**Hand-over after the visit to the packaging-machine builder**

They need an open three-phase control transformer for the locked cabinet of each machine. Machines ship to countries with different mains, and today they stock three transformers. They want one.

- **Mains:** 220, 380 or 420 V, plus or minus 10%, 50/60 Hz. The installer chooses by where he connects.
- **Outputs, both three-phase:** 21 V at 16 A for a rectifier, and 18 V at 1.15 A. Unloaded, the 21 V may rise by 10% at most.
- **Monitor:** neutral and a 230 V point for a phase relay that draws a few milliamps.
- **Duty:** continuous in still air at 40 °C, with no point above 130 °C.
- **Safety:** 3 kV for one minute between mains and outputs. The frame is earthed through the cabinet's 6.3 x 0.8 mm push-on receptacle. Breaker and output fuses are already in the cabinet.
- **Room:** 200 mm long, 110 mm deep, 200 mm high.
- **Mass:** 11 kg at most, as one fitter holds it against a vertical plate.
- **Fixing:** M6 holes at 160 x 71 mm, already drilled in their plates.
- **Wiring:** stranded wire of 0.5 to 2.5 mm², stripped 8 mm, all from one side. Connections must never need retightening. They must meet the pull test of IEC 60999-1 (50 N on 2.5 mm²) and stand a 70 N push from a hand tool.

Volume is 2,000 a year. Factory cost should stay under 90 euros.

We are transformer winders and dress leads by hand. The budget covers small moulds and small press tools, but no press tool for anything as long as the unit, and no new die for core sheets.

## Design

## What the ratings ask of copper and iron

The outputs add up to √3 x 21 x 16 + √3 x 18 x 1.15 = 618 VA. With about 70 W of losses, the line current is 688 / (√3 x 220) = 1.8 A on the lowest mains and 0.95 A on the highest.

Mains can run 10% high, so the core needs reserve. I take 1.39 T at nominal voltage, which becomes 1.53 T at the upper limit.

On a vertical plate the weight is 93 N, with its centre about 80 mm out. Over the 71 mm screw spacing that pulls 93 x 80 / 71 = 105 N, or 53 N a screw.

## One core, and what fits in its windows

The core is a standard three-limb outline of 150 x 150 mm, with 30 mm limbs and 30 x 90 windows. Eighty sheets of 0.5 mm fill a 42 mm stack. The three fluxes sum to zero, so limbs and yokes share one width.

| Choice | Taken | Passed over, and why |
|---|---|---|
| Core type | One three-limb core | Three single-phase cores with the same limb are 90 wide each: 270 in a row against 200. Turned sideways, their coils still need 249 |
| Limb | 30 | 25, with 25 x 75 windows and the same iron section: bare wires laid square build 10.5, tube and films add 2.7, and half a window is 12.5 |
| Flux | 1.39 T | 1.0 T needs a 58 stack: 2.0 kg more steel and 0.4 kg more copper give 11.9 kg against 11 |
| 21 V winding | Delta | Star needs 35 turns of 2.63 wire: 92 high in one layer where 69.5 is free, or 5.3 thick in two where 4.4 is free |
| Wire above the 220 V tap | 0.63 | 0.81 throughout needs four layers, 3.2 bare, in a room of 2.5. The coil grows past 60, the coil pitch |
| Connections | Spring clamps | Screws need retightening as strands settle |

## Turns and taps

The primaries are in star, which needs fewer turns than delta and provides the neutral. Each has 342 turns to 220 V, so a turn carries 220 / √3 / 342 = 0.371 V. A further 311 turns reach 420 V, tapped at turn 249 for 380 V. On the left coil turn 277 gives 230 V to neutral, whichever mains is connected.

The secondary has 61 turns of 2 mm wire: 22.7 V unloaded. The 18 V winding has 53 turns of 0.56.

The most loaded wire is the 0.81 primary: 1.8 A / 0.515 mm² = 3.5 A/mm². A wrapped coil is 58.8 wide, which leaves 1.2 between neighbours.

## Keeping mains away from 21 V

A 0.4 mm film barrier runs from flange to flange between the mains and output windings. Margin tape holds the mains windings 5 mm and the output windings 8 mm back from the flanges. The surface path round the barrier's edge is 5 + 0.4 + 8 = 13.4 mm.

The inner margin cannot also be 8: a primary layer of 86 turns takes 69.7 mm in bare wire, and only 69.5 would be left.

## A frame that must not become a turn

Two M4 bolts through each yoke clamp the frame. Front plate, bolt, rear plate and bolt would close a loop round the flux. So every bolt runs in an insulating sleeve and has an insulating bush under its head.

Earth then needs its own way across. A 0.1 x 20 copper foil wraps the outside of each yoke, where it links no flux. The upper one is soldered to the sheets. The receptacle's tab sits on the rear clamp strip, and a 1.5 mm² lead goes on to the rear foot.

Each foot is 2 mm steel. A screw's 53 N acts 12.4 mm from the upright. Counting only 22 mm of foot, the stress is 53 x 12.4 / (22 x 2² / 6) = 45 MPa, well below DC01's yield of at least 140.

## Seventeen poles over the yoke

The poles are nine mains taps, six outputs, neutral and 230 V. Each has its own housing, open on one side and shut by the next. Eight are 7.5 wide and nine are 12 wide. Each corner of a delta joins two leads, so the output poles take wide housings with two entries a side. The 220 V poles are wide too. Our leads enter at the front and the installer's at the rear. Colours set the 21, 18 and 220 V groups apart, though neutral shares the 18 V group's blue, in a narrow housing. The 230, 380 and 420 V poles are all grey, so they rely on markers in the roof's recesses. The recesses are drawn, the markers not yet.

In each housing a copper bar carries a cage spring for every entry. A screwdriver through the roof pushes the spring down, and on release it pulls the wire up against the bar. There three grooves, 0.3 wide and 0.2 deep, cross the bar's underside to catch the strands, as plain faces fall 2 N short of the pull test even at high friction. The opening force is about 65 N, an estimate.

The housings snap into a 1.2 mm bracket. Its shelf rests on the front upright and on a rear lip over the yoke, so over the yoke the tool's push lands between two supports. At each end the bracket overhangs the core by 13 mm, and there only its bent section carries the push. A solid tenon beside each snap foot takes the wire's pull: 50 N / (3 x 3.3 mm²) = 5 MPa.

## Who makes what at 2,000 a year

| Pieces | Material | Process | What it asks of the shape |
|---|---|---|---|
| Core sheets | Electrical steel M400-50A | Stamped, standard outline | Our bolts suit its 8 mm holes |
| Bobbin | PA6-GF30 V0 | Injection moulding with slides | Draft both ways, slots along the pull |
| Windings | Enamelled copper | Counting winder | Room for whole layers |
| Barrier, margins, wrap | Film and tape | Wound from rolls | Constant widths |
| Feet, bracket, clamp strip | Steel DC01, zinc plated | Laser; feet and bracket bent | Inner bend radius of one thickness |
| Earth straps | Copper, tinned | Pierced and cut from foil | Two folds |
| Housings, end plate | PA6 V0 | Injection moulding | Housings open on one side |
| Current bars | Copper, tinned | Blanked, grooves coined | Flat outline, grooves in one face |
| Cage springs | Stainless 301, +C1900 | Stamped and formed | Inner radius of four thicknesses |
| Bolt sleeves | Phenolic tube | Sawn | 0.5 shorter than the stack |

Bolts, nuts, washers, bushes, earth studs, lugs and the tab are bought.

## Order of assembly

1. Wind each coil from the inside out, soldering and sleeving every lead as its turn is reached.
2. Stand the three coils in a row and lace the sheets through them from alternate ends. Fit the straps and solder the upper one.
3. Fit sleeves, feet, bracket, clamp strip and bolts. Tighten on a flat plate and splice the star point.
4. Varnish and bake with the earth studs masked, then fit tab and bonding lead.
5. Fill the housings, with the bars' grooves down, peg them, add the end plate and snap the row onto the bracket.
6. Dress and clamp the leads, then test.

## Check against the brief

| Target | Verdict |
|---|---|
| 220, 380, 420 V; 230 V to neutral | Met: 342, 591, 653 and 619 turns. Mains 10% high take the core to 1.53 T at 50 Hz and 1.27 T at 60 Hz; it saturates near 2 T |
| 21 V at 16 A, 18 V at 1.15 A; rise under 10% | To be tested: 22.7 V unloaded, about 21 V estimated hot, a rise of 8% |
| 130 °C in 40 °C air | To be tested, and tight: 70 W from 0.08 m² at 12 W/m²K is a 73 K surface rise. The test has to run at 10% high mains, where the core loses more |
| 3 kV, mains to outputs | Missed in the terminal row, where only a 1.2 mm wall parts mains from outputs; the coils are to be tested |
| Earth receptacle | Met: 6.3 x 0.8 tab |
| 200 x 110 x 200 | Met: 179 long, about 93 deep over the dressed leads, 179 high |
| 11 kg | Met: about 9.5 kg, of which core 5.2 and copper 2.5 |
| M6 at 160 x 71 | Met: four 8 x 12 slots |
| Wire 0.5 to 2.5 mm², from one side | Met: throat 3 x 2.5 for a 2.4 gauge, and 14 - 6 = 8 mm from the funnel's narrowing to the post that stops the wire |
| No retightening | Not shown yet: the springs follow the strands, and after 0.4 mm of settling still press 29 of their 37 N on 2.5 mm², but only if they haven't set at their stop |
| Pull test | Missed by the sum: even at a high friction of 0.65 on both faces, the spring's 37 N holds only 48 N against 50 on 2.5 mm², and its 29 N only 38 against 40 on 1.5 mm², and the spring edge's bite is no sure help. A harder spring is no way out: within the 70 N push it could press 37 x 70 / 65 = 40 N, enough only at that same friction. Grooves across the current bar catch the strands, but no sum covers their hold, and the pull test has to show it before release |
| 70 N push | To be tested, at the row's overhanging ends first |
| 90 euros | Not costed; parts, moulds and winding hours have to be added up before release. Standard sheets, laser-cut frame parts and two housing moulds for all colours serve it |
| Tooling limits | Met: no long press tool, no new core die |

Trade-offs, and misses that stay open:
- The unit is not short-circuit proof and relies on the cabinet's breaker and fuses. The builder has still to confirm that the breaker can be set to 1.8, 1.05 or 0.95 A by the tap, and that the fuses are 16 and 1.25 A.
- The 13.4 mm path holds only inside the coils, and at their notched upper ends it relies on the sleeves over the lead joints. In the row, a 1.2 mm wall parts an 18 V pole from a 380 V one. An empty narrow housing must stand on each side of the outputs; if the 220 V poles, with one lead each, go narrow too, the row takes 171 + 2 x 7.5 - 3 x 4.5 = 172.5 mm. Centred on the bracket, it moves the output poles by 6.75 mm and the 380 V poles by 14.25, so the ways and lengths of the leads have to be worked out anew.
- At its stop the spring reaches an estimated 1700 MPa and yields at about 1800, so its temper must be right. A 6% margin on an estimate proves nothing: the stress has to be worked out for the strip's tolerances, and the set measured after repeated opening.
- Varnish is the only seal, and varnished coils cannot be replaced.
- Easy mounting by one fitter is missed: the M6 screws sit under the coils and need a spanner from the side, while he holds 9.5 kg. The upper foot must have keyholes, so that the unit hangs on two screws set beforehand and leans against the plate. A screw's head needs a 12 mm opening, but only 10.4 lie between the foot's bend and the screw's centre. So the foot's shape has to be worked out anew, and its 45 MPa too, as keyholes take metal away. Which foot is the upper one depends on the side from which the cabinet's wires come.

Open points, not yet in the model below; all three hold up its release:
- empty housings beside the outputs
- keyholes in the upper foot
- markers for the poles

design.py (build123d, millimetres) builds the pieces and their assembly, and ends with product, the parts list, where each made piece names the folder of its shop programs. Its other words: bodies: what moves as one, the first standing still; joins: how the copies of a body hold; flexible: thin and springy; order: each copy with the way it comes from, and how far; yearly: how many are made in a year; spec: the ratings, loads, sizes and flows of such a product; tools: tool points with their payload; harnesses: wires and cables with their ends, holds and runs, cut to length.

FILE: design.py
"""Open three-phase control transformer, 618 VA: 220/380/420 V star to 21 V 16 A delta and 18 V 1.15 A delta."""
from itertools import accumulate
from math import pi, radians, sqrt, tan

from build123d import *


DRAFT = 0.6
SLOPE = tan(radians(DRAFT))

# Core: 3UI 90 sheets (DIN 41302), laced from alternate ends in packets of five
LIMB = 30
WINDOW_H = 90
COIL_PITCH = 2 * LIMB
CORE_L = 5 * LIMB
CORE_H = WINDOW_H + 2 * LIMB
CORE_HOLE = 8
STACK = 42
SHEET_T, PACKETS = 0.5, 16  # with coating and burr, 80 sheets fill the stack
PACKET_T = STACK / PACKETS
CORE_Z = 2  # the core hangs clear of the mounting plate
COIL_Z = CORE_Z + LIMB
COIL_X = (-COIL_PITCH, 0, COIL_PITCH)

# Fasteners, all M4
THREAD, CLEARANCE_HOLE, HEX_AF = 4, 4.5, 7
LOW_BOLT_L, TOP_BOLT_L, BOLT_HEAD_H, NUT_H = 55, 60, 2.8, 3.2
WASHER_D, WASHER_BORE, WASHER_T, LOCK_WASHER_T = 9, 4.3, 0.8, 0.9
LOW_BOLT_Z = CORE_Z + LIMB / 2
TOP_BOLT_Z = CORE_Z + CORE_H - LIMB / 2
SLEEVE_D, SLEEVE_WALL, SLEEVE_L = 7.5, 1.5, STACK - 0.5
BUSH_D, BUSH_L, BUSH_T, BUSH_HOLE = 5.2, 1.5, 1, 5.5  # insulating bush under a bolt's head
STUD_L, EARTH_X, BOND_L = 10, 30, 163  # earth studs, the place of the installer's, and the lead between the other two
LUG_D, LUG_T, LUG_L, BARREL_D, BARREL_L = 8, 0.8, 12, 3.9, 5  # its ring lugs to DIN 46234
TAB_W, TAB_T, TAB_X, TAB_H = 6.3, 0.8, 9, 11  # earth tab to DIN 46244
STRAP_T, STRAP_W, STRAP_H = 0.1, 20, 25  # earth strap of copper foil
FRAME_Y = STACK / 2 + STRAP_T  # inner faces of feet, bracket and clamp strip; beside the foil the bolts draw them onto the core

# Feet
FRAME_L = 176
FOOT_T, FOOT_W, FOOT_H = 2, 24, 30
SLOT_W, SLOT_L = 8, 12
FIXING_X, FIXING_Y = 160, 71  # slots for M6 screws with washers in the mounting plate
SLOT_Y = FIXING_Y / 2 - FRAME_Y

# Terminal bracket and the clamp strip behind the upper yoke
BRACKET_T, BRACKET_W, BRACKET_H, BRACKET_LIP = 1.2, 24, 30, 5
SHELF_Z = CORE_Z + CORE_H + STRAP_T + BRACKET_LIP
SNAP_HOLE_L, SNAP_HOLE_W = 4, 3.5
STRIP_L, STRIP_H, STRIP_T = 140, 20, 2

# Bobbin
BOBBIN_H = WINDOW_H - 0.5
BORE_PLAY = 0.3  # over limb and stack, at the waist
TUBE_W, TUBE_D, TUBE_R = 33.4, 45.6, 1.5
FLANGE_W, FLANGE_D, FLANGE_T, FLANGE_R = 58, 80, 2, 6
FINGER_Y, FINGER_R, EAR_R = 35.5, 1, 2.5
LEAD_SLOT_W, LEAD_SLOT_PITCH, LEAD_SLOTS, LEAD_SLOT_ROOT = 3.6, 7, 6, 23.5
OUTER_SLOT_X = (LEAD_SLOTS - 1) * LEAD_SLOT_PITCH / 2

# Layers of a coil, from the tube outward: half width and half depth. They bulge where the leads come out.
PRIMARY = (20.8, 28.2)  # four layers with film between them take 3.6
TAP_WINDING = (23.3, 32.2)  # three layers take 2.25
BARRIER = (23.7, 32.6)
AUXILIARY = (24.4, 33.7)  # one layer takes 0.6
INTERLAYER = (24.6, 34.1)
SECONDARY = (29, 41)  # two layers take 4.2
WRAP = (29.2, 41.4)
WINDING_H = BOBBIN_H - 2 * FLANGE_T
INNER_MARGIN, OUTER_MARGIN = 5, 8  # tape at the windings' ends on both sides of the barrier: 13.4 of creepage from mains to outputs
MARGIN_WEB, LEAD_ROOT = 0.4, 1  # tape left behind a notch; a lead's joint above its winding
COIL_TOP = COIL_Z + BOBBIN_H - FLANGE_T
INNER_ROOT, OUTER_ROOT = (COIL_TOP - margin + LEAD_ROOT for margin in (INNER_MARGIN, OUTER_MARGIN))
TAPE_TURNS, TAPE_LAP = 9, 0.2
STAR_X, STAR_Y, STAR_Z = 15, 26, 126  # the splice of the star point

# Windings at 0.371 V a turn (1.39 T): turns, wire, line volts and line amps
PRIMARY_TURNS, PRIMARY_WIRE, PRIMARY_V, PRIMARY_A = 342, 0.81, 220, 1.8
TAP_TURNS, TAP_WIRE, TAP_V, TAP_A = 311, 0.63, 420, 1.05  # in series with the primary; amps at 380 V
TAPS = {380: 249, 230: 277}  # volts and turn of the tap winding; 230 V is against the star point
SECONDARY_TURNS, SECONDARY_WIRE, SECONDARY_V, SECONDARY_A = 61, 2, 21, 16
AUXILIARY_TURNS, AUXILIARY_WIRE, AUXILIARY_V, AUXILIARY_A = 53, 0.56, 18, 1.15

# Terminals for 0.5 to 2.5 mm2, stripped 8: x along the row from the closed wall, y from the middle, z from the shelf
NARROW, WIDE, END_PLATE_T = 7.5, 12, 3
ROW_X, ROW_Y = -85.5, -8
WALL, PLAY = 1.2, 0.2
BLOCK_H, SHOULDER_Z, RIB_Z, HOOD_Z, CEILING_Z, FLOOR_Z = 21.5, 14, 13, 12, 19.8, 4.5
TOP_Y, HOOD_Y, RIB_Y = 10, 14.3, 17.3
BACKING_Y, POST_Y, RECESS_Y = 12.3, 6, 3.2  # the wall that backs the spring's leg, the post that stops the wire
SPRING_ROOM = [(BACKING_Y, 15.8), (10, CEILING_Z), (2.6, CEILING_Z), (1.5, 19.4), (0.45, 18.3)]
STOP_Z = 5.5  # the leg lands here when the clamp passes the 2.4 gauge of IEC 60947-1
SPRING_STOP = [(7.7, WALL), (7.7, 3.2), (8.8, STOP_Z), (10.6, STOP_Z), (10.6, 3.6), (BACKING_Y, 3.6)]
THROAT_Y, THROAT_W, THROAT_Z = 13.5, 3, 7.5  # the funnel that leads a wire into the spring's window
MOUTH_Y, MOUTH_LOW, MOUTH_HIGH, MOUTH_LAND = 14, 6.8, 10.7, 0.8
UNDERSIDE = [(TOP_Y, 0), (11, 2.3), (14, 2.3), (RIB_Y, 3.6)]
ROOF = [(HOOD_Y, SHOULDER_Z), (TOP_Y, BLOCK_H)]
RIB = [(RIB_Y, RIB_Z - 0.6), (RIB_Y - 0.6, RIB_Z), (HOOD_Y, RIB_Z)]
TOOL_WINDOW_Y, TOOL_WINDOW_W, TOOL_WINDOW_X, BRIDGE_W = 6.7, 4.5, 2, 1
MARK_DEPTH, MARK_PITCH, MARK_DOT_Y, MARK_DOT_D = 0.8, 2.7, -0.5, 1.1
MARK_SLOTS = [(2.4, 2), (-2.9, 1)]  # y and width
PIP_D, PIP_L, PIP_PITCH, PIP_Z = 1.2, 1, 3.4, 18.3
PEGS = [(-9, 2.3), (9, 2.3), (0, 19.6)]
PEG_D, PEG_L, PEG_GRIP, PEG_HOLE_L = 1.5, 2, 0.2, 2.2
SNAP_W, SNAP_T, SNAP_BARB, SNAP_L = 3, 0.8, 0.6, 3.6
TENON_Y, TENON_L = -6.5, 2  # takes the pull of a wire off the snap foot
PORTS = {NARROW: (4.35,), WIDE: (3.95, 9.25)}  # wire entries along the block

# Current bar of hard copper, and cage spring of 301 strip in temper +C1900
BAR_Z, BAR_T, BAR_L, BAR_BODY_L, BAR_R, TONGUE_W = 10, 1.2, 25.8, 18.8, 0.5, 3
GROOVES_Y, GROOVE_W, GROOVE_DEPTH = (10.8, 11.4, 12), 0.3, 0.2  # they catch the strands, and are too narrow for the spring's edge to drop in
SPRING_T, SPRING_W, SPRING_R, SPRING_FALL = 0.6, 5.2, 2.4, 12
SPRING_TIP_Y, SPRING_TONGUE, SPRING_SEAT, SPRING_BACK, SPRING_ARM, SPRING_LEG = 12.1, 2.7, 8.9, 2.4, 5.9, 7.4
SPRING_WINDOW_W, SPRING_WINDOW_H = 3.4, 4.7
SPRING_BITE = 0.04  # the window's lower edge presses up with 9 N on the bar, and with 23, 29 and 37 N on 0.75, 1.5 and 2.5 mm2

# The row from the left. Its poles are a 230 V tap, the star point, 21 V, 18 V and the taps for 380, 220 and 420 V
ROW = ([("Grey housing", NARROW), ("Blue housing", NARROW)] + 3 * [("Orange wide housing", WIDE)]
       + 3 * [("Blue wide housing", WIDE)] + 3 * [("Grey housing", NARROW)]
       + 3 * [("Cream wide housing", WIDE)] + 3 * [("Grey housing", NARROW)])
*BLOCK_X, END_PLATE_X = accumulate((width for _, width in ROW), initial=ROW_X)
SHELF_HOLES = [(x + SNAP_W / 2, ROW_Y + FRAME_Y + BRACKET_T + y) for x in BLOCK_X for y in (0, TENON_Y)]  # from the bracket's face


def mirrored(half):
    """A closed outline from its right half."""
    return half + [(-u, v) for u, v in reversed(half)]


def make_i_packet():
    with BuildPart() as packet:
        with BuildSketch():
            Rectangle(CORE_L, LIMB)
            with GridLocations(COIL_PITCH, 0, 3, 1):
                Circle(CORE_HOLE / 2, mode=Mode.SUBTRACT)
        extrude(amount=PACKET_T / 2, both=True)
    return packet.part


def make_e_packet():
    with BuildPart() as packet:
        add(make_i_packet())
        with Locations([(x, (LIMB + WINDOW_H) / 2) for x in COIL_X]):
            Box(LIMB, WINDOW_H, PACKET_T)
    return packet.part


def make_foot():
    """Its back lies on y = 0 and its sole on z = 0."""
    with BuildPart() as foot:
        with BuildSketch(Plane.YZ) as section:
            Polygon((0, 0), (FOOT_W, 0), (FOOT_W, FOOT_T), (FOOT_T, FOOT_T), (FOOT_T, FOOT_H), (0, FOOT_H), align=None)
            fillet(section.vertices().sort_by_distance((FOOT_T, FOOT_T))[0], FOOT_T)
            fillet(section.vertices().sort_by_distance((0, 0))[0], 2 * FOOT_T)
        extrude(amount=FRAME_L / 2, both=True)
        with BuildSketch(Plane.XZ):  # the upright narrows to the length of the core
            Polygon(mirrored([(FRAME_L / 2, 0), (FRAME_L / 2, 2 * FOOT_T), (CORE_L / 2, FOOT_H)]), align=None)
        extrude(amount=-FOOT_W, mode=Mode.INTERSECT)
        with BuildSketch(Plane.XZ), Locations((0, LOW_BOLT_Z)):
            Circle(THREAD / 2)  # takes the earth stud in the rear foot
            with GridLocations(2 * COIL_PITCH, 0, 2, 1):
                Circle(BUSH_HOLE / 2)
        extrude(amount=-FOOT_T, mode=Mode.SUBTRACT)
        with BuildSketch(), Locations((0, SLOT_Y)), GridLocations(FIXING_X, 0, 2, 1):
            SlotOverall(SLOT_L, SLOT_W, rotation=90)
        extrude(amount=FOOT_T, mode=Mode.SUBTRACT)
    return foot.part


def make_bracket():
    """Its face lies on y = 0 and its shelf on z = 0; the lip stands on the yoke."""
    t, w = BRACKET_T, BRACKET_W
    with BuildPart() as bracket:
        with BuildSketch(Plane.YZ) as section:
            Polygon((0, 0), (0, -BRACKET_H), (t, -BRACKET_H), (t, -t), (w - t, -t),
                    (w - t, -BRACKET_LIP), (w, -BRACKET_LIP), (w, 0), align=None)
            fillet(section.vertices().group_by(Axis.Y)[-2], t)
            fillet(section.vertices().group_by(Axis.Y)[-1], 2 * t)
        extrude(amount=FRAME_L / 2, both=True)
        with BuildSketch(Plane.XZ), Locations((0, TOP_BOLT_Z - SHELF_Z)), GridLocations(2 * COIL_PITCH, 0, 2, 1):
            Circle(CLEARANCE_HOLE / 2)
        extrude(amount=-t, mode=Mode.SUBTRACT)
        with BuildSketch(), Locations(SHELF_HOLES):
            Rectangle(SNAP_HOLE_L, SNAP_HOLE_W)  # for the terminals' snap feet and tenons
        extrude(amount=-t, mode=Mode.SUBTRACT)
    return bracket.part


def make_clamp_strip():
    with BuildPart() as strip:
        with BuildSketch():
            RectangleRounded(STRIP_L, STRIP_H, STRIP_T)
            with Locations((0, 0), (EARTH_X, 0)):
                Circle(THREAD / 2, mode=Mode.SUBTRACT)
            with GridLocations(2 * COIL_PITCH, 0, 2, 1):
                Circle(BUSH_HOLE / 2, mode=Mode.SUBTRACT)
        extrude(amount=STRIP_T)
    return strip.part


def make_earth_strap():
    """Its back lies across the yoke's edge on z = 0, and a core bolt clamps its legs under the frame."""
    with BuildPart() as strap:
        with BuildSketch(Plane.YZ):
            with BuildLine():
                FilletPolyline(mirrored([(FRAME_Y, -STRAP_H), (FRAME_Y, STRAP_T)]), radius=2 * STRAP_T)
                offset(amount=STRAP_T, side=Side.LEFT)
            make_face()
        extrude(amount=STRAP_W / 2, both=True)
        with Locations(Plane.XZ * Pos(0, -LIMB / 2)):
            Hole(CORE_HOLE / 2)
    return strap.part


def tube_section():
    """The outside of the bobbin's tube, drafted to front and rear."""
    with BuildSketch() as section:
        Polygon(mirrored([(TUBE_W / 2, -TUBE_D / 2), ((TUBE_W + SLOPE * TUBE_D) / 2, 0), (TUBE_W / 2, TUBE_D / 2)]), align=None)
        fillet(section.vertices().filter_by(lambda v: abs(v.Y) > 1), TUBE_R)
    return section.sketch


def lead_ways():
    """The slots between a flange's rear fingers, and the room beyond their tips."""
    edge = FLANGE_D / 2
    with BuildSketch() as ways:
        with Locations((0, FINGER_Y)):
            Rectangle(2 * OUTER_SLOT_X, edge, align=(Align.CENTER, Align.MIN))
        with Locations((0, LEAD_SLOT_ROOT)), GridLocations(LEAD_SLOT_PITCH, 0, LEAD_SLOTS, 1):
            Polygon(mirrored([(LEAD_SLOT_W / 2, 0), (LEAD_SLOT_W / 2 + SLOPE * edge, edge)]), align=None)
    return ways.sketch


def make_bobbin():
    """Built about its middle; the two ends are alike."""
    top, edge = BOBBIN_H / 2, FLANGE_D / 2
    with BuildPart() as bobbin:
        with BuildSketch(Plane.XY.offset(top)) as flange:
            Trapezoid(FLANGE_W, edge, 90 - DRAFT, align=(Align.CENTER, Align.MIN))
            fillet(flange.vertices().group_by(Axis.Y)[-1], FLANGE_R)
            add(lead_ways(), mode=Mode.SUBTRACT)
            fillet(flange.vertices().group_by(Axis.Y)[-2], FINGER_R)
            fillet(flange.vertices().group_by(Axis.Y)[-1].sort_by(Axis.X)[1:3], EAR_R)
        extrude(amount=-FLANGE_T)
        split(bisect_by=Plane((0, 0, top - FLANGE_T), z_dir=(0, -SLOPE, 1)))  # the flange thins toward its edge
        mirror(about=Plane.XZ)
        extrude(tube_section(), amount=top)
        with BuildSketch():
            Rectangle(LIMB + BORE_PLAY, STACK + BORE_PLAY)
        extrude(amount=top, taper=-DRAFT, mode=Mode.SUBTRACT)
        mirror(about=Plane.XY)
    return bobbin.part


def coil_section(layer, grow=0):
    """Concentric with the tube's corners, so that a layer is nowhere thinner than in the core's window."""
    half_w, half_d = (size + grow for size in layer)
    x, y = TUBE_W / 2 - TUBE_R, TUBE_D / 2 - TUBE_R
    corner_r = half_w - x
    with BuildSketch() as section:
        with BuildLine():
            for side in (-1, 1):
                Line((side * x, -y), (side * x, y))
                ThreePointArc((x, side * y), (0, side * (half_d - corner_r)), (-x, side * y))
        make_face()
        offset(amount=corner_r)
    return section.sketch


def coil_layer(outside, inside, height):
    with BuildPart() as layer:
        extrude(outside, amount=height / 2, both=True)
        extrude(inside, amount=height / 2, both=True, mode=Mode.SUBTRACT)
    return layer.part


def make_primary():
    return coil_layer(coil_section(PRIMARY), tube_section(), WINDING_H - 2 * INNER_MARGIN)


def make_tap_winding():
    return coil_layer(coil_section(TAP_WINDING), coil_section(PRIMARY), WINDING_H - 2 * INNER_MARGIN)


def make_inner_margin():
    return coil_layer(coil_section(TAP_WINDING), tube_section(), INNER_MARGIN)


def make_inner_lead_margin():
    """At the upper flange the tape is notched for the leads, and at the rear for the star point's tail."""
    with BuildPart() as margin:
        add(make_inner_margin())
        for turn in (0, 180):
            extrude(Rot(0, 0, turn) * lead_ways(), amount=INNER_MARGIN, both=True, mode=Mode.SUBTRACT)
    return margin.part


def make_barrier():
    return coil_layer(coil_section(BARRIER), coil_section(TAP_WINDING), WINDING_H)


def make_auxiliary():
    return coil_layer(coil_section(AUXILIARY), coil_section(BARRIER), WINDING_H - 2 * OUTER_MARGIN)


def make_interlayer():
    return coil_layer(coil_section(INTERLAYER), coil_section(AUXILIARY), WINDING_H - 2 * OUTER_MARGIN)


def make_secondary():
    return coil_layer(coil_section(SECONDARY), coil_section(INTERLAYER), WINDING_H - 2 * OUTER_MARGIN)


def make_outer_margin():
    return coil_layer(coil_section(SECONDARY), coil_section(BARRIER), OUTER_MARGIN)


def make_outer_lead_margin():
    """Notched for the leads, but for its first turns."""
    with BuildPart() as margin:
        add(make_outer_margin())
        extrude(Rot(0, 0, 180) * lead_ways() - coil_section(BARRIER, MARGIN_WEB), amount=OUTER_MARGIN, both=True, mode=Mode.SUBTRACT)
    return margin.part


def make_wrap():
    """Each turn of tape laps over the one above it."""
    pitch = WINDING_H / TAPE_TURNS
    with BuildPart() as turn:
        loft([coil_section(WRAP), Pos(0, 0, pitch) * coil_section(WRAP, TAPE_LAP)])
    with BuildPart() as wrap:
        with Locations([(0, 0, n * pitch - WINDING_H / 2) for n in range(TAPE_TURNS)]):
            add(turn.part)
        extrude(coil_section(SECONDARY), amount=WINDING_H, both=True, mode=Mode.SUBTRACT)
    return wrap.part


def roof_openings(width):
    """The screwdriver windows and the marker recesses between them, as solids that stand out of the roof."""
    window_l = width - TOOL_WINDOW_X - WALL
    middle = TOOL_WINDOW_X + window_l / 2
    windows = [(middle, -TOOL_WINDOW_Y), (middle, TOOL_WINDOW_Y)]
    with BuildPart() as openings:
        with BuildSketch(Plane.XY.offset(CEILING_Z - 0.2)), Locations(windows):
            Rectangle(window_l, TOOL_WINDOW_W)
            if width == WIDE:  # a low bridge parts the two springs
                Rectangle(BRIDGE_W, TOOL_WINDOW_W, mode=Mode.SUBTRACT)
        with BuildSketch(Plane.XY.offset(BLOCK_H - MARK_DEPTH)):
            with Locations(windows):
                Rectangle(window_l, TOOL_WINDOW_W)
            for y, across in MARK_SLOTS:
                with Locations((TOOL_WINDOW_X, y)):
                    Rectangle(MARK_PITCH, across, align=(Align.MIN, Align.CENTER))
            with Locations((middle, MARK_DOT_Y)), GridLocations(MARK_PITCH, 0, 2 * len(PORTS[width]), 1):
                Circle(MARK_DOT_D / 2)
        extrude(amount=BLOCK_H / 4)
    return openings.part


def funnels(width):
    """The wire entries of the rear side, as solids that stand out of the housing."""
    mouth_w = (width - WALL) / len(PORTS[width]) - MOUTH_LAND
    with BuildPart() as funnel:
        with BuildSketch(Plane.YZ):
            Polygon((BACKING_Y - PLAY, THROAT_Z), (BACKING_Y + 2 * PLAY, THROAT_Z), (MOUTH_Y, MOUTH_LOW - PLAY), (RIB_Y, MOUTH_LOW - PLAY),
                    (RIB_Y, MOUTH_HIGH), (MOUTH_Y, MOUTH_HIGH), (THROAT_Y, BAR_Z), (BACKING_Y - PLAY, BAR_Z), align=None)
        extrude(amount=mouth_w, both=True)
        with BuildSketch():
            Polygon(mirrored([(THROAT_W / 2, 0), (THROAT_W / 2, BACKING_Y + PLAY), (mouth_w / 2, MOUTH_Y), (mouth_w / 2, RIB_Y)]), align=None)
        extrude(amount=BLOCK_H, mode=Mode.INTERSECT)
    return [Pos(x, 0, 0) * funnel.part for x in PORTS[width]]


def make_housing(width):
    """Closed at x = 0 and open toward the next block, whose wall shuts it."""
    recess = [(RECESS_Y, FLOOR_Z - WALL), (RECESS_Y, 0)]
    mouth = [(RIB_Y, FLOOR_Z), (MOUTH_Y, MOUTH_LOW), (MOUTH_Y, MOUTH_HIGH + PLAY), (HOOD_Y, HOOD_Z)]
    post = [(POST_Y - WALL, FLOOR_Z), (POST_Y - WALL, BAR_Z), (POST_Y, BAR_Z), (POST_Y, WALL)]
    bar_top, bar_end = BAR_Z + BAR_T + PLAY, BAR_L / 2 + PLAY
    notch = [(BACKING_Y, BAR_Z - PLAY), (bar_end, BAR_Z - PLAY), (bar_end, bar_top), (BACKING_Y, bar_top)]
    leg, catch, root = (SNAP_HOLE_W - PLAY) / 2, -BRACKET_T - PLAY, FLOOR_Z - WALL / 2
    with BuildPart() as housing:
        with BuildSketch(Plane.YZ):
            Polygon(mirrored(recess + UNDERSIDE + RIB + ROOF), align=None)
        extrude(amount=WALL)
        with BuildSketch(Plane.YZ.offset(WALL)):
            Polygon(mirrored(recess + UNDERSIDE + mouth + ROOF), align=None)
        extrude(amount=width - WALL, taper=DRAFT)
        with BuildSketch(Plane.YZ.offset(WALL)):  # the bar lies on two posts, and its tips in notches
            Polygon(mirrored(post + SPRING_STOP + notch + SPRING_ROOM), align=None)
        extrude(amount=width, taper=-DRAFT, mode=Mode.SUBTRACT)
        for funnel in funnels(width):
            add([funnel, funnel.mirror(Plane.XZ)], mode=Mode.SUBTRACT)
        with BuildSketch(Plane.YZ):  # snap foot and tenon
            Polygon((leg - SNAP_T, root), (leg - SNAP_T, -SNAP_L), (leg - SNAP_BARB / 2, -SNAP_L), (leg + SNAP_BARB, catch - SNAP_BARB),
                    (leg + SNAP_BARB, catch), (leg, catch), (leg, root), align=None)
            mirror(about=Plane.YZ)
            with Locations((TENON_Y, PLAY)):
                Polygon(mirrored([(leg - SNAP_BARB, -TENON_L - PLAY), (leg, catch), (leg, 0)]), align=None)
        extrude(amount=SNAP_W, dir=(1, 0, 0))
        add(roof_openings(width), mode=Mode.SUBTRACT)
        with BuildSketch(Plane.YZ.offset(width)), Locations(PEGS):
            RegularPolygon((PEG_D + PEG_GRIP) / 2, 6)  # the edges crush in the next block's round holes, as a knurl does
        extrude(amount=PEG_L)
        with BuildSketch(Plane.YZ), Locations(PEGS):
            Circle(PEG_D / 2)
        extrude(amount=PEG_HOLE_L, mode=Mode.SUBTRACT)
    return housing.part


def make_narrow_housing():
    return make_housing(NARROW)


def make_wide_housing():
    return make_housing(WIDE)


def make_end_plate():
    with BuildPart() as plate:
        with BuildSketch(Plane.YZ):
            Polygon(mirrored(UNDERSIDE + RIB + ROOF), align=None)
        extrude(amount=END_PLATE_T)
        chamfer(plate.faces().sort_by(Axis.X)[-1].edges(), 0.5)
        with BuildSketch(Plane.YZ), Locations(PEGS):
            Circle(PEG_D / 2)
        extrude(amount=PEG_HOLE_L, mode=Mode.SUBTRACT)
        with BuildSketch(Plane.YZ.offset(END_PLATE_T)), Locations((0, PIP_Z)), GridLocations(PIP_PITCH, 0, 2, 1):
            Circle(PIP_D / 2)
        extrude(amount=PIP_L)
    return plate.part


def make_bar(width):
    """In the housing's coordinates, with a tongue for each spring."""
    with BuildPart() as bar:
        with BuildSketch(Plane.XY.offset(BAR_Z)) as outline:
            with Locations(((width + WALL) / 2, 0)):
                Rectangle(width - WALL - 2 * PLAY, BAR_BODY_L)
            with Locations([(x, 0) for x in PORTS[width]]):
                Rectangle(TONGUE_W, BAR_L)
            fillet(outline.vertices(), BAR_R)
        extrude(amount=BAR_T)
        with Locations([(0, side * y, BAR_Z) for side in (-1, 1) for y in GROOVES_Y]):  # across the underside of the tongues
            Box(2 * width, GROOVE_W, 2 * GROOVE_DEPTH, mode=Mode.SUBTRACT)
    return bar.part


def make_narrow_bar():
    return make_bar(NARROW)


def make_wide_bar():
    return make_bar(WIDE)


def make_cage_spring():
    """Its seat lies on the bar. The tongues of both pass the window in its leg, which pulls the wire up against the bar."""
    bend = SPRING_R + SPRING_T / 2
    with BuildPart() as spring:
        with BuildSketch(Plane.YZ):
            with BuildLine():
                seat = PolarLine((SPRING_TIP_Y - SPRING_TONGUE, BAR_Z + BAR_T + SPRING_T / 2), SPRING_SEAT - SPRING_TONGUE, 180)
                heel = JernArc(seat @ 1, seat % 1, bend, -90)
                back = PolarLine(heel @ 1, SPRING_BACK, 90)
                crown = JernArc(back @ 1, back % 1, bend, -90 - SPRING_FALL)
                arm = PolarLine(crown @ 1, SPRING_ARM, -SPRING_FALL)
                knee = JernArc(arm @ 1, arm % 1, bend, SPRING_FALL - 90)
                leg = PolarLine(knee @ 1, SPRING_LEG, -90)
            trace(line_width=SPRING_T)
        extrude(amount=SPRING_W / 2, both=True)
        with Locations((0, (leg @ 1).X, BAR_Z + SPRING_BITE)):
            Box(SPRING_WINDOW_W, bend, SPRING_WINDOW_H, align=(Align.CENTER, Align.CENTER, Align.MIN), mode=Mode.SUBTRACT)
        with Locations((0, SPRING_TIP_Y, BAR_Z + BAR_T)):
            Box(TONGUE_W, SPRING_TONGUE, SPRING_T, align=(Align.CENTER, Align.MAX, Align.MIN))
    return spring.part


def ring(outside, bore, height):
    with BuildPart() as part:
        with BuildSketch():
            Circle(outside / 2)
            Circle(bore / 2, mode=Mode.SUBTRACT)
        extrude(amount=height)
    return part.part


def make_sleeve():
    return ring(SLEEVE_D, SLEEVE_D - 2 * SLEEVE_WALL, SLEEVE_L)


def make_washer():
    return ring(WASHER_D, WASHER_BORE, WASHER_T)


def make_bush():
    with BuildPart() as bush:
        Cylinder(WASHER_D / 2, BUSH_T, align=(Align.CENTER, Align.CENTER, Align.MIN))
        Cylinder(BUSH_D / 2, BUSH_L, align=(Align.CENTER, Align.CENTER, Align.MAX))
        Hole(4.1 / 2)
    return bush.part


def make_lock_washer():
    with BuildPart() as washer:
        add(ring(7.6, 4.1, LOCK_WASHER_T))
        with Locations(Location((3, 0, LOCK_WASHER_T / 2), (30, 0, 0))):
            Box(3, 0.3, 4 * LOCK_WASHER_T, mode=Mode.SUBTRACT)
    return washer.part


def hexagon(height):
    with BuildPart() as part:
        Cylinder(HEX_AF / sqrt(3), height, align=(Align.CENTER, Align.CENTER, Align.MIN))
        chamfer(part.edges().filter_by(GeomType.CIRCLE), 0.45)
        with BuildSketch():
            RegularPolygon(HEX_AF / 2, 6, major_radius=False)
        extrude(amount=height, mode=Mode.INTERSECT)
    return part.part


def make_nut():
    with BuildPart() as nut:
        add(hexagon(NUT_H))
        Hole(THREAD / 2)
    return nut.part


def make_bolt(length):
    with BuildPart() as bolt:
        Cylinder(THREAD / 2, length, align=(Align.CENTER, Align.CENTER, Align.MAX))
        chamfer(bolt.edges().sort_by(Axis.Z)[0], 0.45)
        add(hexagon(BOLT_HEAD_H))
    return bolt.part


def make_earth_stud():
    # Its clinch head, flush in the sheet, is left out
    with BuildPart() as stud:
        Cylinder(THREAD / 2, STUD_L, align=(Align.CENTER, Align.CENTER, Align.MIN))
        chamfer(stud.edges().sort_by(Axis.Z)[-1], 0.45)
    return stud.part


def make_ring_lug():
    with BuildPart() as lug:
        with BuildSketch():
            Circle(LUG_D / 2)
            Rectangle(LUG_L - BARREL_L, BARREL_D, align=(Align.MAX, Align.CENTER))
            Circle(WASHER_BORE / 2, mode=Mode.SUBTRACT)
        extrude(amount=LUG_T)
        with Locations(Plane.YZ.offset(-LUG_L) * Pos(0, BARREL_D / 2 + 0.1)):
            add(ring(BARREL_D, BARREL_D - 2 * LUG_T, BARREL_L))
    return lug.part


def make_earth_tab():
    with BuildPart() as tab:
        with BuildSketch(Plane.XZ):
            with BuildLine():
                FilletPolyline((0, 0), (TAB_X, 0), (TAB_X, TAB_H), radius=2 * TAB_T)
                offset(amount=TAB_T, side=Side.LEFT)
            make_face()
        extrude(amount=TAB_W / 2, both=True)
        Cylinder(WASHER_D / 2, TAB_T, align=(Align.CENTER, Align.CENTER, Align.MIN))
        Hole(WASHER_BORE / 2)
        with Locations(Plane.YZ.offset(TAB_X) * Pos(0, TAB_H - 4)):
            Hole(1.65 / 2)  # detent for the receptacle
    return tab.part


def facing(side, x, out, z):
    """A place whose z axis points to the front (side -1) or the rear (+1), so far out from the frame's inner face."""
    return Location((x, side * (FRAME_Y + out), z), (-90 * side, 0, 0))


def in_yoke(layer, upper):
    return Location((0, (layer + 0.5) * PACKET_T - STACK / 2, TOP_BOLT_Z if upper else LOW_BOLT_Z), (-90 if upper else 90, 0, 0))


def at_flange(end, margin):
    return [place * Pos(0, 0, end * (WINDING_H - margin) / 2) for place in COILS]


def on_shelf(x, turn=0):
    return Location((x, ROW_Y, SHELF_Z), (0, 0, turn))


COILS = [Location((x, 0, COIL_Z + BOBBIN_H / 2)) for x in COIL_X]
# Core bolts: x, z, the side of the head
# A bush insulates every head, so that no bolt closes a turn with the frame or the mounting plate
BOLTS = [(x, *row) for row in ((LOW_BOLT_Z, -1, FOOT_T, FOOT_T), (TOP_BOLT_Z, 1, STRIP_T, BRACKET_T)) for x in COIL_X[::2]]
HEAD_SEATS = [facing(side, x, out, z) for x, z, side, out, _ in BOLTS]
# Earth studs: x, z, and the thickness of the frame and of the lug or tab on it
STUDS = [(0, LOW_BOLT_Z, FOOT_T, LUG_T), (0, TOP_BOLT_Z, STRIP_T, LUG_T), (EARTH_X, TOP_BOLT_Z, STRIP_T, TAB_T)]
NUT_SEATS = [facing(-side, x, out, z) for x, z, side, _, out in BOLTS] + [facing(1, x, out + lug, z) for x, z, out, lug in STUDS]
BLOCKS = [(name, width, x) for (name, width), x in zip(ROW, BLOCK_X)]

if __name__ == "__main__":
    e_packet, i_packet, foot, bobbin = make_e_packet(), make_i_packet(), make_foot(), make_bobbin()
    primary, tap_winding, barrier, auxiliary = make_primary(), make_tap_winding(), make_barrier(), make_auxiliary()
    inner_margin, outer_margin, earth_strap = make_inner_margin(), make_outer_margin(), make_earth_strap()
    inner_lead_margin, outer_lead_margin = make_inner_lead_margin(), make_outer_lead_margin()
    interlayer, secondary, wrap = make_interlayer(), make_secondary(), make_wrap()
    narrow_housing, wide_housing = make_narrow_housing(), make_wide_housing()
    narrow_bar, wide_bar, cage_spring = make_narrow_bar(), make_wide_bar(), make_cage_spring()
    sleeve, bush, nut, washer, lock_washer = make_sleeve(), make_bush(), make_nut(), make_washer(), make_lock_washer()
    low_bolt, top_bolt, earth_stud, ring_lug = make_bolt(LOW_BOLT_L), make_bolt(TOP_BOLT_L), make_earth_stud(), make_ring_lug()
    assembly = Compound(children=[
        *[in_yoke(n, n % 2) * e_packet for n in range(PACKETS)],  # E packet
        *[in_yoke(n, 1 - n % 2) * i_packet for n in range(PACKETS)],  # I packet
        *[place * bobbin for place in COILS],  # Bobbin
        *[place * primary for place in COILS],  # Primary winding
        *[place * tap_winding for place in COILS],  # Tap winding
        *[place * inner_margin for place in at_flange(-1, INNER_MARGIN)],  # Inner margin
        *[place * inner_lead_margin for place in at_flange(1, INNER_MARGIN)],  # Inner lead margin
        *[place * barrier for place in COILS],  # Barrier
        *[place * auxiliary for place in COILS],  # Auxiliary winding
        *[place * interlayer for place in COILS],  # Interlayer
        *[place * secondary for place in COILS],  # Secondary winding
        *[place * outer_margin for place in at_flange(-1, OUTER_MARGIN)],  # Outer margin
        *[place * outer_lead_margin for place in at_flange(1, OUTER_MARGIN)],  # Outer lead margin
        *[place * wrap for place in COILS],  # Tape wrap
        Location((COIL_X[0], 0, CORE_Z), (180, 0, 0)) * earth_strap,  # Earth strap-1
        Location((COIL_X[0], 0, CORE_Z + CORE_H)) * earth_strap,  # Earth strap-2
        Location((0, -FRAME_Y, 0), (0, 0, 180)) * foot,  # Foot-1
        Location((0, FRAME_Y, 0)) * foot,  # Foot-2
        Location((0, -FRAME_Y - BRACKET_T, SHELF_Z)) * make_bracket(),  # Bracket-1
        facing(1, 0, 0, TOP_BOLT_Z) * make_clamp_strip(),  # Clamp strip-1
        *[facing(side, x, -SLEEVE_L, z) * sleeve for x, z, side, _, _ in BOLTS],  # Bolt sleeve
        *[seat * bush for seat in HEAD_SEATS],  # Insulating bush
        *[seat * Pos(0, 0, BUSH_T) * washer for seat in HEAD_SEATS],  # Washer
        *[seat * Pos(0, 0, BUSH_T + WASHER_T) * low_bolt for seat in HEAD_SEATS[:2]],  # Lower core bolt
        *[seat * Pos(0, 0, BUSH_T + WASHER_T) * top_bolt for seat in HEAD_SEATS[2:]],  # Upper core bolt
        *[facing(1, x, 0, z) * earth_stud for x, z, _, _ in STUDS],  # Earth stud
        facing(1, EARTH_X, STRIP_T, TOP_BOLT_Z) * make_earth_tab(),  # Earth tab-1
        *[facing(1, x, out, z) * ring_lug for x, z, out, _ in STUDS[:2]],  # Ring lug
        *[seat * washer for seat in NUT_SEATS],  # Washer
        *[seat * Pos(0, 0, WASHER_T) * lock_washer for seat in NUT_SEATS],  # Lock washer
        *[seat * Pos(0, 0, WASHER_T + LOCK_WASHER_T) * nut for seat in NUT_SEATS],  # Nut
        *[on_shelf(x) * narrow_housing for name, width, x in BLOCKS if name == "Grey housing"],  # Grey housing
        *[on_shelf(x) * narrow_housing for name, width, x in BLOCKS if name == "Blue housing"],  # Blue housing
        *[on_shelf(x) * wide_housing for name, width, x in BLOCKS if name == "Orange wide housing"],  # Orange wide housing
        *[on_shelf(x) * wide_housing for name, width, x in BLOCKS if name == "Blue wide housing"],  # Blue wide housing
        *[on_shelf(x) * wide_housing for name, width, x in BLOCKS if name == "Cream wide housing"],  # Cream wide housing
        on_shelf(END_PLATE_X) * make_end_plate(),  # End plate-1
        *[on_shelf(x) * narrow_bar for name, width, x in BLOCKS if width == NARROW],  # Narrow current bar
        *[on_shelf(x) * wide_bar for name, width, x in BLOCKS if width == WIDE],  # Wide current bar
        *[on_shelf(x + port, turn) * cage_spring for name, width, x in BLOCKS for turn in (180, 0) for port in PORTS[width]],  # Cage spring
    ])


def copies(piece, count, first=1):
    return [f"{piece}-{n}" for n in range(first, first + count)]


def numbered(pieces):
    return [f"{piece}-{pieces[:n + 1].count(piece)}" for n, piece in enumerate(pieces)]


def put(names, way, travel):
    return {"put": names, "from": way, "travel": travel}


def nut_steps(first, way, count=2):
    """Nuts, each after its washer and lock washer."""
    return [put(copies(piece, count, n), way, 30) for piece, n in (("Washer", len(BOLTS) + first), ("Lock washer", first), ("Nut", first))]


UP, DOWN, FRONT, REAR, LEFT, RIGHT = [0, 0, 1], [0, 0, -1], [0, -1, 0], [0, 1, 0], [-1, 0, 0], [1, 0, 0]
LAYERS = ["Bobbin", "Primary winding", "Tap winding", "Barrier", "Auxiliary winding", "Interlayer", "Secondary winding", "Tape wrap"]
HOUSINGS = numbered([name for name, width in ROW])
BARS = numbered(["Wide current bar" if width == WIDE else "Narrow current bar" for name, width in ROW])
joins, order, row_steps = [], [], []

# Coils are wound, then the core is laced through them and bolted
# "glue" is the winding's tension and the varnish in which core and coils are dipped and baked together, before the terminals go on
for n in (1, 2, 3):
    coil = [f"{layer}-{n}" for layer in LAYERS]
    joins += [[outer, inner, "glue"] for inner, outer in zip(["E packet-1"] + coil, coil)]
    steps = [{"put": coil[:1]}] + [{"put": [layer], "in_place": "wound"} for layer in coil[1:]]
    for side, base in (("Outer", f"Barrier-{n}"), ("Inner", f"Bobbin-{n}")):
        pair = [f"{side} margin-{n}", f"{side} lead margin-{n}"]
        joins += [[tape, base, "glue"] for tape in pair]
        steps.insert(coil.index(base) + 1, {"put": pair, "in_place": "wound"})
    order += [{"group": f"coil {n}", "steps": steps}]
order += [{"put": ["E packet-1"]}, *[put([f"@coil {n}"], UP, 100) for n in (1, 2, 3)], put(["I packet-1"], UP, 40)]
for n in range(2, PACKETS + 1):
    order += [put([f"E packet-{n}"], DOWN if n % 2 else UP, 130), put([f"I packet-{n}"], UP if n % 2 else DOWN, 40)]
# The straps bond front and rear of the frame round the outside of the yokes, where they link no flux.
# The upper one earths the core: in the lacing jig its back is soldered to the sheets' bare edges, short of its folds
joins += [["Earth strap-2", f"{'I' if n % 2 else 'E'} packet-{n}", "solder"] for n in range(2, PACKETS)]
order += [put(["Earth strap-1"], DOWN, 30), put(["Earth strap-2"], UP, 30)]
order += [put(copies("Bolt sleeve", 4), REAR, 50), put(["Foot-1", "Bracket-1"], FRONT, 50)]
for group, sheet, studs in (("rear foot", "Foot-2", ["Earth stud-1"]), ("rear strip", "Clamp strip-1", copies("Earth stud", 2, 2))):
    joins += [[stud, sheet, "press"] for stud in studs]
    order += [{"group": group, "steps": [{"put": [sheet]}, put(studs, FRONT, 15)]}, put([f"@{group}"], REAR, 30)]
for first, bolt, head, tail in ((1, "Lower core bolt", FRONT, REAR), (3, "Upper core bolt", REAR, FRONT)):
    order += [put(copies(piece, 2, first), head, 30) for piece in ("Insulating bush", "Washer")]
    order += [put(copies(bolt, 2), head, 80), *nut_steps(first, tail)]
order += [put(["Earth tab-1"], REAR, 30), put(copies("Ring lug", 2), REAR, 30), *nut_steps(5, REAR, len(STUDS))]

# Springs are hooked on their bar, the bar slides into its housing, and the housings are pegged into a row
next_spring = 1
for n, (housing, bar, (name, width)) in enumerate(zip(HOUSINGS, BARS, ROW), 1):
    ports = len(PORTS[width])
    springs = copies("Cage spring", 2 * ports, next_spring)
    next_spring += len(springs)
    joins += [[spring, bar, "clamp"] for spring in springs] + [[housing, "Bracket-1", "snap"]]
    order += [{"group": f"contact {n}", "steps": [{"put": [bar]}] + [put([spring], FRONT if k < ports else REAR, 12) for k, spring in enumerate(springs)]}]
    row_steps += [put([housing], RIGHT, 10), put([f"@contact {n}"], RIGHT, 15)]
joins += [[left, right, "press"] for left, right in zip(HOUSINGS, HOUSINGS[1:] + ["End plate-1"])]
order += [{"group": "terminal row", "steps": row_steps + [put(["End plate-1"], RIGHT, 10)]}, put(["@terminal row"], UP, 15)]

# Leads, dressed by hand along the front. On the low-voltage windings red is the start and grey the finish,
# so each pair closes a corner of its delta. The cream leads are cut from white wire
THIN, MEDIUM, STOUT, THICK = 0.75, 1, 1.5, 2.5  # mm2; the thick leads wear a sleeve
PRI, TAP, SEC, AUX = ([(copy, top, round(amps, 2)) for copy in copies(f"{kind} winding", 3)] for kind, top, amps in (
    ("Primary", INNER_ROOT, PRIMARY_A), ("Tap", INNER_ROOT, TAP_A),
    ("Secondary", OUTER_ROOT, SECONDARY_A / sqrt(3)), ("Auxiliary", OUTER_ROOT, AUXILIARY_A / sqrt(3))))
# net, wire, colour, block, port, y where it turns down, further corners, winding, where it is taped to the winding's end, length
LEADS = [
    ("230V", THIN, "grey", 0, 0, -29.5, [(-80, -25.5, 148)], TAP[0], (-77.5, -27), 56),
    ("N", THIN, "red", 1, 0, -29.5, [(-73, -25, 146)], PRI[0], (-70.5, -26), 56),
    ("21V U", THICK, "red", 2, 0, -34, [(-67, -37.5, 146)], SEC[0], (-64.5, -38), 63),
    ("21V U", THICK, "grey", 2, 1, -33.5, [(-62, -45.5, 123), (34, -43.5, 124), (55.5, -37.5, 125)], SEC[2], (57.5, -38), 173),
    ("21V V", THICK, "grey", 3, 0, -34.5, [(-53.5, -37, 143.5)], SEC[0], (-60, -38.5), 64),
    ("21V V", THICK, "red", 3, 1, -31, [(-47.5, -46, 129.5), (-4.5, -37.5, 125)], SEC[1], (-5.5, -38), 95),
    ("21V W", THICK, "grey", 4, 0, -34, [(-40.5, -39.5, 132), (-9.5, -40.5, 133)], SEC[1], (4, -37.5), 93),
    ("21V W", THICK, "red", 4, 1, -32.5, [(-35.5, -45.5, 132), (46.5, -45, 132), (63, -37.5, 118)], SEC[2], (65, -38), 151),
    ("18V U", THIN, "red", 5, 0, -27.5, [(-28.5, -34.5, 124), (-43, -36.5, 124.5)], AUX[0], (-42.5, -31), 69),
    ("18V U", THIN, "grey", 5, 1, -28, [(-27, -35, 124), (70, -37, 125)], AUX[2], (70.5, -33), 153),
    ("18V V", THIN, "grey", 6, 0, -27, [(-16.5, -37, 124.5), (-47.5, -40.5, 125)], AUX[0], (-49.5, -33), 88),
    ("18V V", THIN, "red", 6, 1, -29, [(-13, -32.5, 144)], AUX[1], (-10.5, -33), 60),
    ("18V W", THIN, "grey", 7, 0, -28, [(-18, -31.5, 116)], AUX[1], (-17.5, -31), 60),
    ("18V W", THIN, "red", 7, 1, -26.5, [(0.5, -41.5, 129), (64.5, -35, 129)], AUX[2], (63.5, -34), 120),
    ("380V L1", THIN, "grey", 8, 0, -33.5, [(7.5, -38, 126.5), (-63, -26.5, 127)], TAP[0], (-63.5, -28.5), 128),
    ("380V L2", THIN, "grey", 9, 0, -32, [(15, -36, 129.5), (2.5, -32, 123)], TAP[1], (3.5, -29), 67),
    ("380V L3", THIN, "grey", 10, 0, -27, [(23, -37, 126.5), (57, -34.5, 127.5)], TAP[2], (56.5, -28.5), 88),
    ("220V L1", STOUT, "white", 11, 1, -32.5, [(35, -28.5, 129), (-49, -26.5, 129)], PRI[0], (-49.5, -27), 135),
    ("220V L2", STOUT, "white", 12, 1, -31, [(45, -33, 127), (10.5, -34.5, 127)], PRI[1], (10.5, -25.5), 88),
    ("220V L3", STOUT, "white", 13, 1, -32, [(59.5, -42.5, 132.5), (43, -27, 132)], PRI[2], (42.5, -26), 75),
    ("420V L1", MEDIUM, "red", 14, 0, -33, [(67, -24, 123), (-57.5, -24, 125)], TAP[0], (-56.5, -30.5), 180),
    ("420V L2", MEDIUM, "red", 15, 0, -33.5, [(71, -28.5, 126), (-4.5, -31, 126)], TAP[1], (-3.5, -30.5), 129),
    ("420V L3", MEDIUM, "red", 16, 0, -33.5, [(75, -31.5, 128.5), (49, -32, 126.5)], TAP[2], (49.5, -28), 81),
]
harnesses = []
for net, mm2, colour, block, port, reach, corners, (winding, top, amps), start, length in LEADS:
    start = Vector(*start, top)
    x, z = BLOCK_X[block] + PORTS[ROW[block][1]][port], SHELF_Z + BAR_Z - sqrt(mm2 / pi)
    depth, cover = (MOUTH_Y, {"cover": f"{colour} sleeve"}) if mm2 == THICK else (BACKING_Y, {})
    harnesses.append({
        "name": f"{net} {colour}",
        "ends": {"terminal": {"on": BARS[block], "by": "spring", "at": [x, ROW_Y - depth, z], "out": FRONT},
                 "coil": {"on": winding, "by": "lead", "at": list(start), "out": list((Vector(corners[-1]) - start).normalized())}},
        "runs": [{"via": ["terminal", length, [x, reach, z], *map(list, corners), "coil"], "dressed": True, **cover}],
        "wires": [[net, "terminal.1", "coil.1", f"{mm2} mm2 {colour} silicone", amps]]})
# The wire's ends and taps are soldered to their leads and sleeved on the winder, before the next layer goes on
# The primaries' three starts come out as tails, and meet behind the yoke in an insulated crimp splice
TAILS = {"L1": (OUTER_SLOT_X - COIL_PITCH, 65), "L2": (-OUTER_SLOT_X, 40), "L3": (COIL_PITCH - OUTER_SLOT_X, 35)}  # x and length
harnesses.append({
    "name": "Star point", "after": "Clamp strip-1",
    "ends": {"star": {"by": "splice", "at": [STAR_X, STAR_Y, STAR_Z], "along": RIGHT},
             **{tail: {"on": winding, "by": "lead", "at": [x, STAR_Y, top], "out": UP} for (tail, (x, _)), (winding, top, _) in zip(TAILS.items(), PRI)}},
    "runs": [{"via": [tail, length, [x, STAR_Y, STAR_Z], "star"], "dressed": True} for tail, (x, length) in TAILS.items()],
    "wires": [["N", f"{tail}.1", "star.1", f"{THIN} mm2 red silicone", PRIMARY_A] for tail in TAILS]})
# The protective conductor comes to the tab on the clamp strip, and a lead takes it on to the rear foot
harnesses.append({
    "name": "Earth bond", "after": "Ring lug-2",
    "ends": {end: {"on": f"Earth stud-{n}", "drawn": f"Ring lug-{n}", "by": "ring M4", "at": [-LUG_L, FRAME_Y + out + BARREL_D / 2, z], "out": LEFT}
             for n, end, (_, z, out, _) in zip((1, 2), ("foot", "strip"), STUDS)},
    "runs": [{"via": ["foot", BOND_L, *[[-COIL_PITCH / 2, FLANGE_D / 2, z] for _, z, _, _ in STUDS[:2]], "strip"], "dressed": True}],
    "wires": [["PE", "foot.1", "strip.1", f"{STOUT} mm2 green-yellow silicone"]]})

product = {
    "name": "Three-phase control transformer 618 VA",
    "yearly": 2000,
    "pieces": {
        "E packet": {"folder": "e_packet", "material": "electrical steel M400-50A", "finish": "#26241f varnish"},
        "I packet": {"folder": "i_packet", "material": "electrical steel M400-50A", "finish": "#26241f varnish"},
        "Bobbin": {"folder": "bobbin", "material": "PA6-GF30 V0", "finish": "#c4b98a plastic"},
        "Primary winding": {"folder": "primary", "material": "copper winding", "finish": "#54381f plastic"},
        "Tap winding": {"folder": "tap_winding", "material": "copper winding", "finish": "#54381f plastic"},
        "Inner margin": {"folder": "inner_margin", "material": "insulation winding", "finish": "#5c5232 varnish"},
        "Inner lead margin": {"folder": "inner_lead_margin", "material": "insulation winding", "finish": "#5c5232 varnish"},
        "Barrier": {"folder": "barrier", "material": "insulation winding", "finish": "#e6e0c8 plastic"},
        "Auxiliary winding": {"folder": "auxiliary", "material": "copper winding", "finish": "#54381f plastic"},
        "Interlayer": {"folder": "interlayer", "material": "insulation winding", "finish": "#e6e0c8 plastic"},
        "Secondary winding": {"folder": "secondary", "material": "copper winding", "finish": "#54381f plastic"},
        "Outer margin": {"folder": "outer_margin", "material": "insulation winding", "finish": "#5c5232 varnish"},
        "Outer lead margin": {"folder": "outer_lead_margin", "material": "insulation winding", "finish": "#5c5232 varnish"},
        "Tape wrap": {"folder": "wrap", "material": "insulation winding", "finish": "#d2b23a plastic"},
        "Foot": {"folder": "foot", "material": "steel DC01", "finish": "#7b807c zinc"},
        "Bracket": {"folder": "bracket", "material": "steel DC01", "finish": "#94805a zinc"},
        "Clamp strip": {"folder": "clamp_strip", "material": "steel DC01", "finish": "#94805a zinc"},
        "Earth strap": {"folder": "earth_strap", "material": "copper ETP", "finish": "tin"},
        "Bolt sleeve": {"folder": "sleeve", "material": "phenolic laminate", "finish": "brown plastic"},
        "Grey housing": {"folder": "narrow_housing", "material": "PA6 V0", "finish": "#a3a39b plastic"},
        "Blue housing": {"folder": "narrow_housing", "material": "PA6 V0", "finish": "#3c8ccd plastic"},
        "Orange wide housing": {"folder": "wide_housing", "material": "PA6 V0", "finish": "#f08c1e plastic"},
        "Blue wide housing": {"folder": "wide_housing", "material": "PA6 V0", "finish": "#3c8ccd plastic"},
        "Cream wide housing": {"folder": "wide_housing", "material": "PA6 V0", "finish": "#dedbc0 plastic"},
        "End plate": {"folder": "end_plate", "material": "PA6 V0", "finish": "#a3a39b plastic"},
        "Narrow current bar": {"folder": "narrow_bar", "material": "copper ETP", "finish": "tin"},
        "Wide current bar": {"folder": "wide_bar", "material": "copper ETP", "finish": "tin"},
        "Cage spring": {"folder": "cage_spring", "material": "stainless spring steel 301", "finish": "stainless steel", "flexible": True},
        "Lower core bolt": {"bought": f"ISO4017 M4x{LOW_BOLT_L}"},
        "Upper core bolt": {"bought": f"ISO4017 M4x{TOP_BOLT_L}"},
        "Nut": {"bought": "ISO4032 M4"},
        "Washer": {"bought": "ISO7089 M4"},
        "Lock washer": {"bought": "spring lock washer M4, DIN 127 B, 4.1 x 7.6 x 0.9", "material": "zinc steel", "finish": "zinc steel", "grams": 0.2},
        "Insulating bush": {"bought": f"insulating shoulder washer M4, flange {WASHER_D} x {BUSH_T}, shoulder {BUSH_D} x {BUSH_L}",
                            "material": "epoxy glass G11", "finish": "#8a8f55 plastic", "grams": 0.1},
        "Earth stud": {"bought": f"STUD M4x{STUD_L}"},
        "Ring lug": {"bought": "crimp ring lug M4, 1.5 to 2.5 mm2, DIN 46234", "material": "copper", "finish": "tin", "grams": 0.7},
        "Earth tab": {"bought": "angled earth tab 6.3 x 0.8, DIN 46244, hole 4.3", "material": "brass", "finish": "tin", "grams": 1},
    },
    "bodies": {"frame": []},  # it stands on its feet, and in use is bolted to a plate by them
    "joins": joins,
    "order": order,
    "harnesses": harnesses,
    # Volts are those of the highest tap, amps and ka those of the 21 V output, watts are VA, and ip is IP00, for a closed cabinet
    # It is not short-circuit proof: the cabinet holds a primary breaker, set to 1.8, 1.05 or 0.95 A by the tap, and fuses of 16 and 1.25 A
    "spec": {"volts": 420, "amps": 16, "hz": 50, "watts": 618, "watts_lost": 70, "ka": 0.2, "cooling": "AN", "ip": 0,
             "size": [180, 90, 180], "grams": 9500,
             "loads": [{"on": HOUSINGS[-1], "newtons": 50, "way": REAR}, {"on": HOUSINGS[-1], "newtons": 70, "way": DOWN}],  # a wire's pull, a screwdriver
             "mates": [["Foot-1", f"holes {FIXING_X}"], ["Foot-2", f"holes {FIXING_X}"], ["Earth tab-1", "tab 6.3 x 0.8"]],
             "swap": {"pull": UP, "grip": "Bracket-1", "release": "the wires, and four M6 hexagon screws with washers in the feet", "live": False, "tools": True}},
}
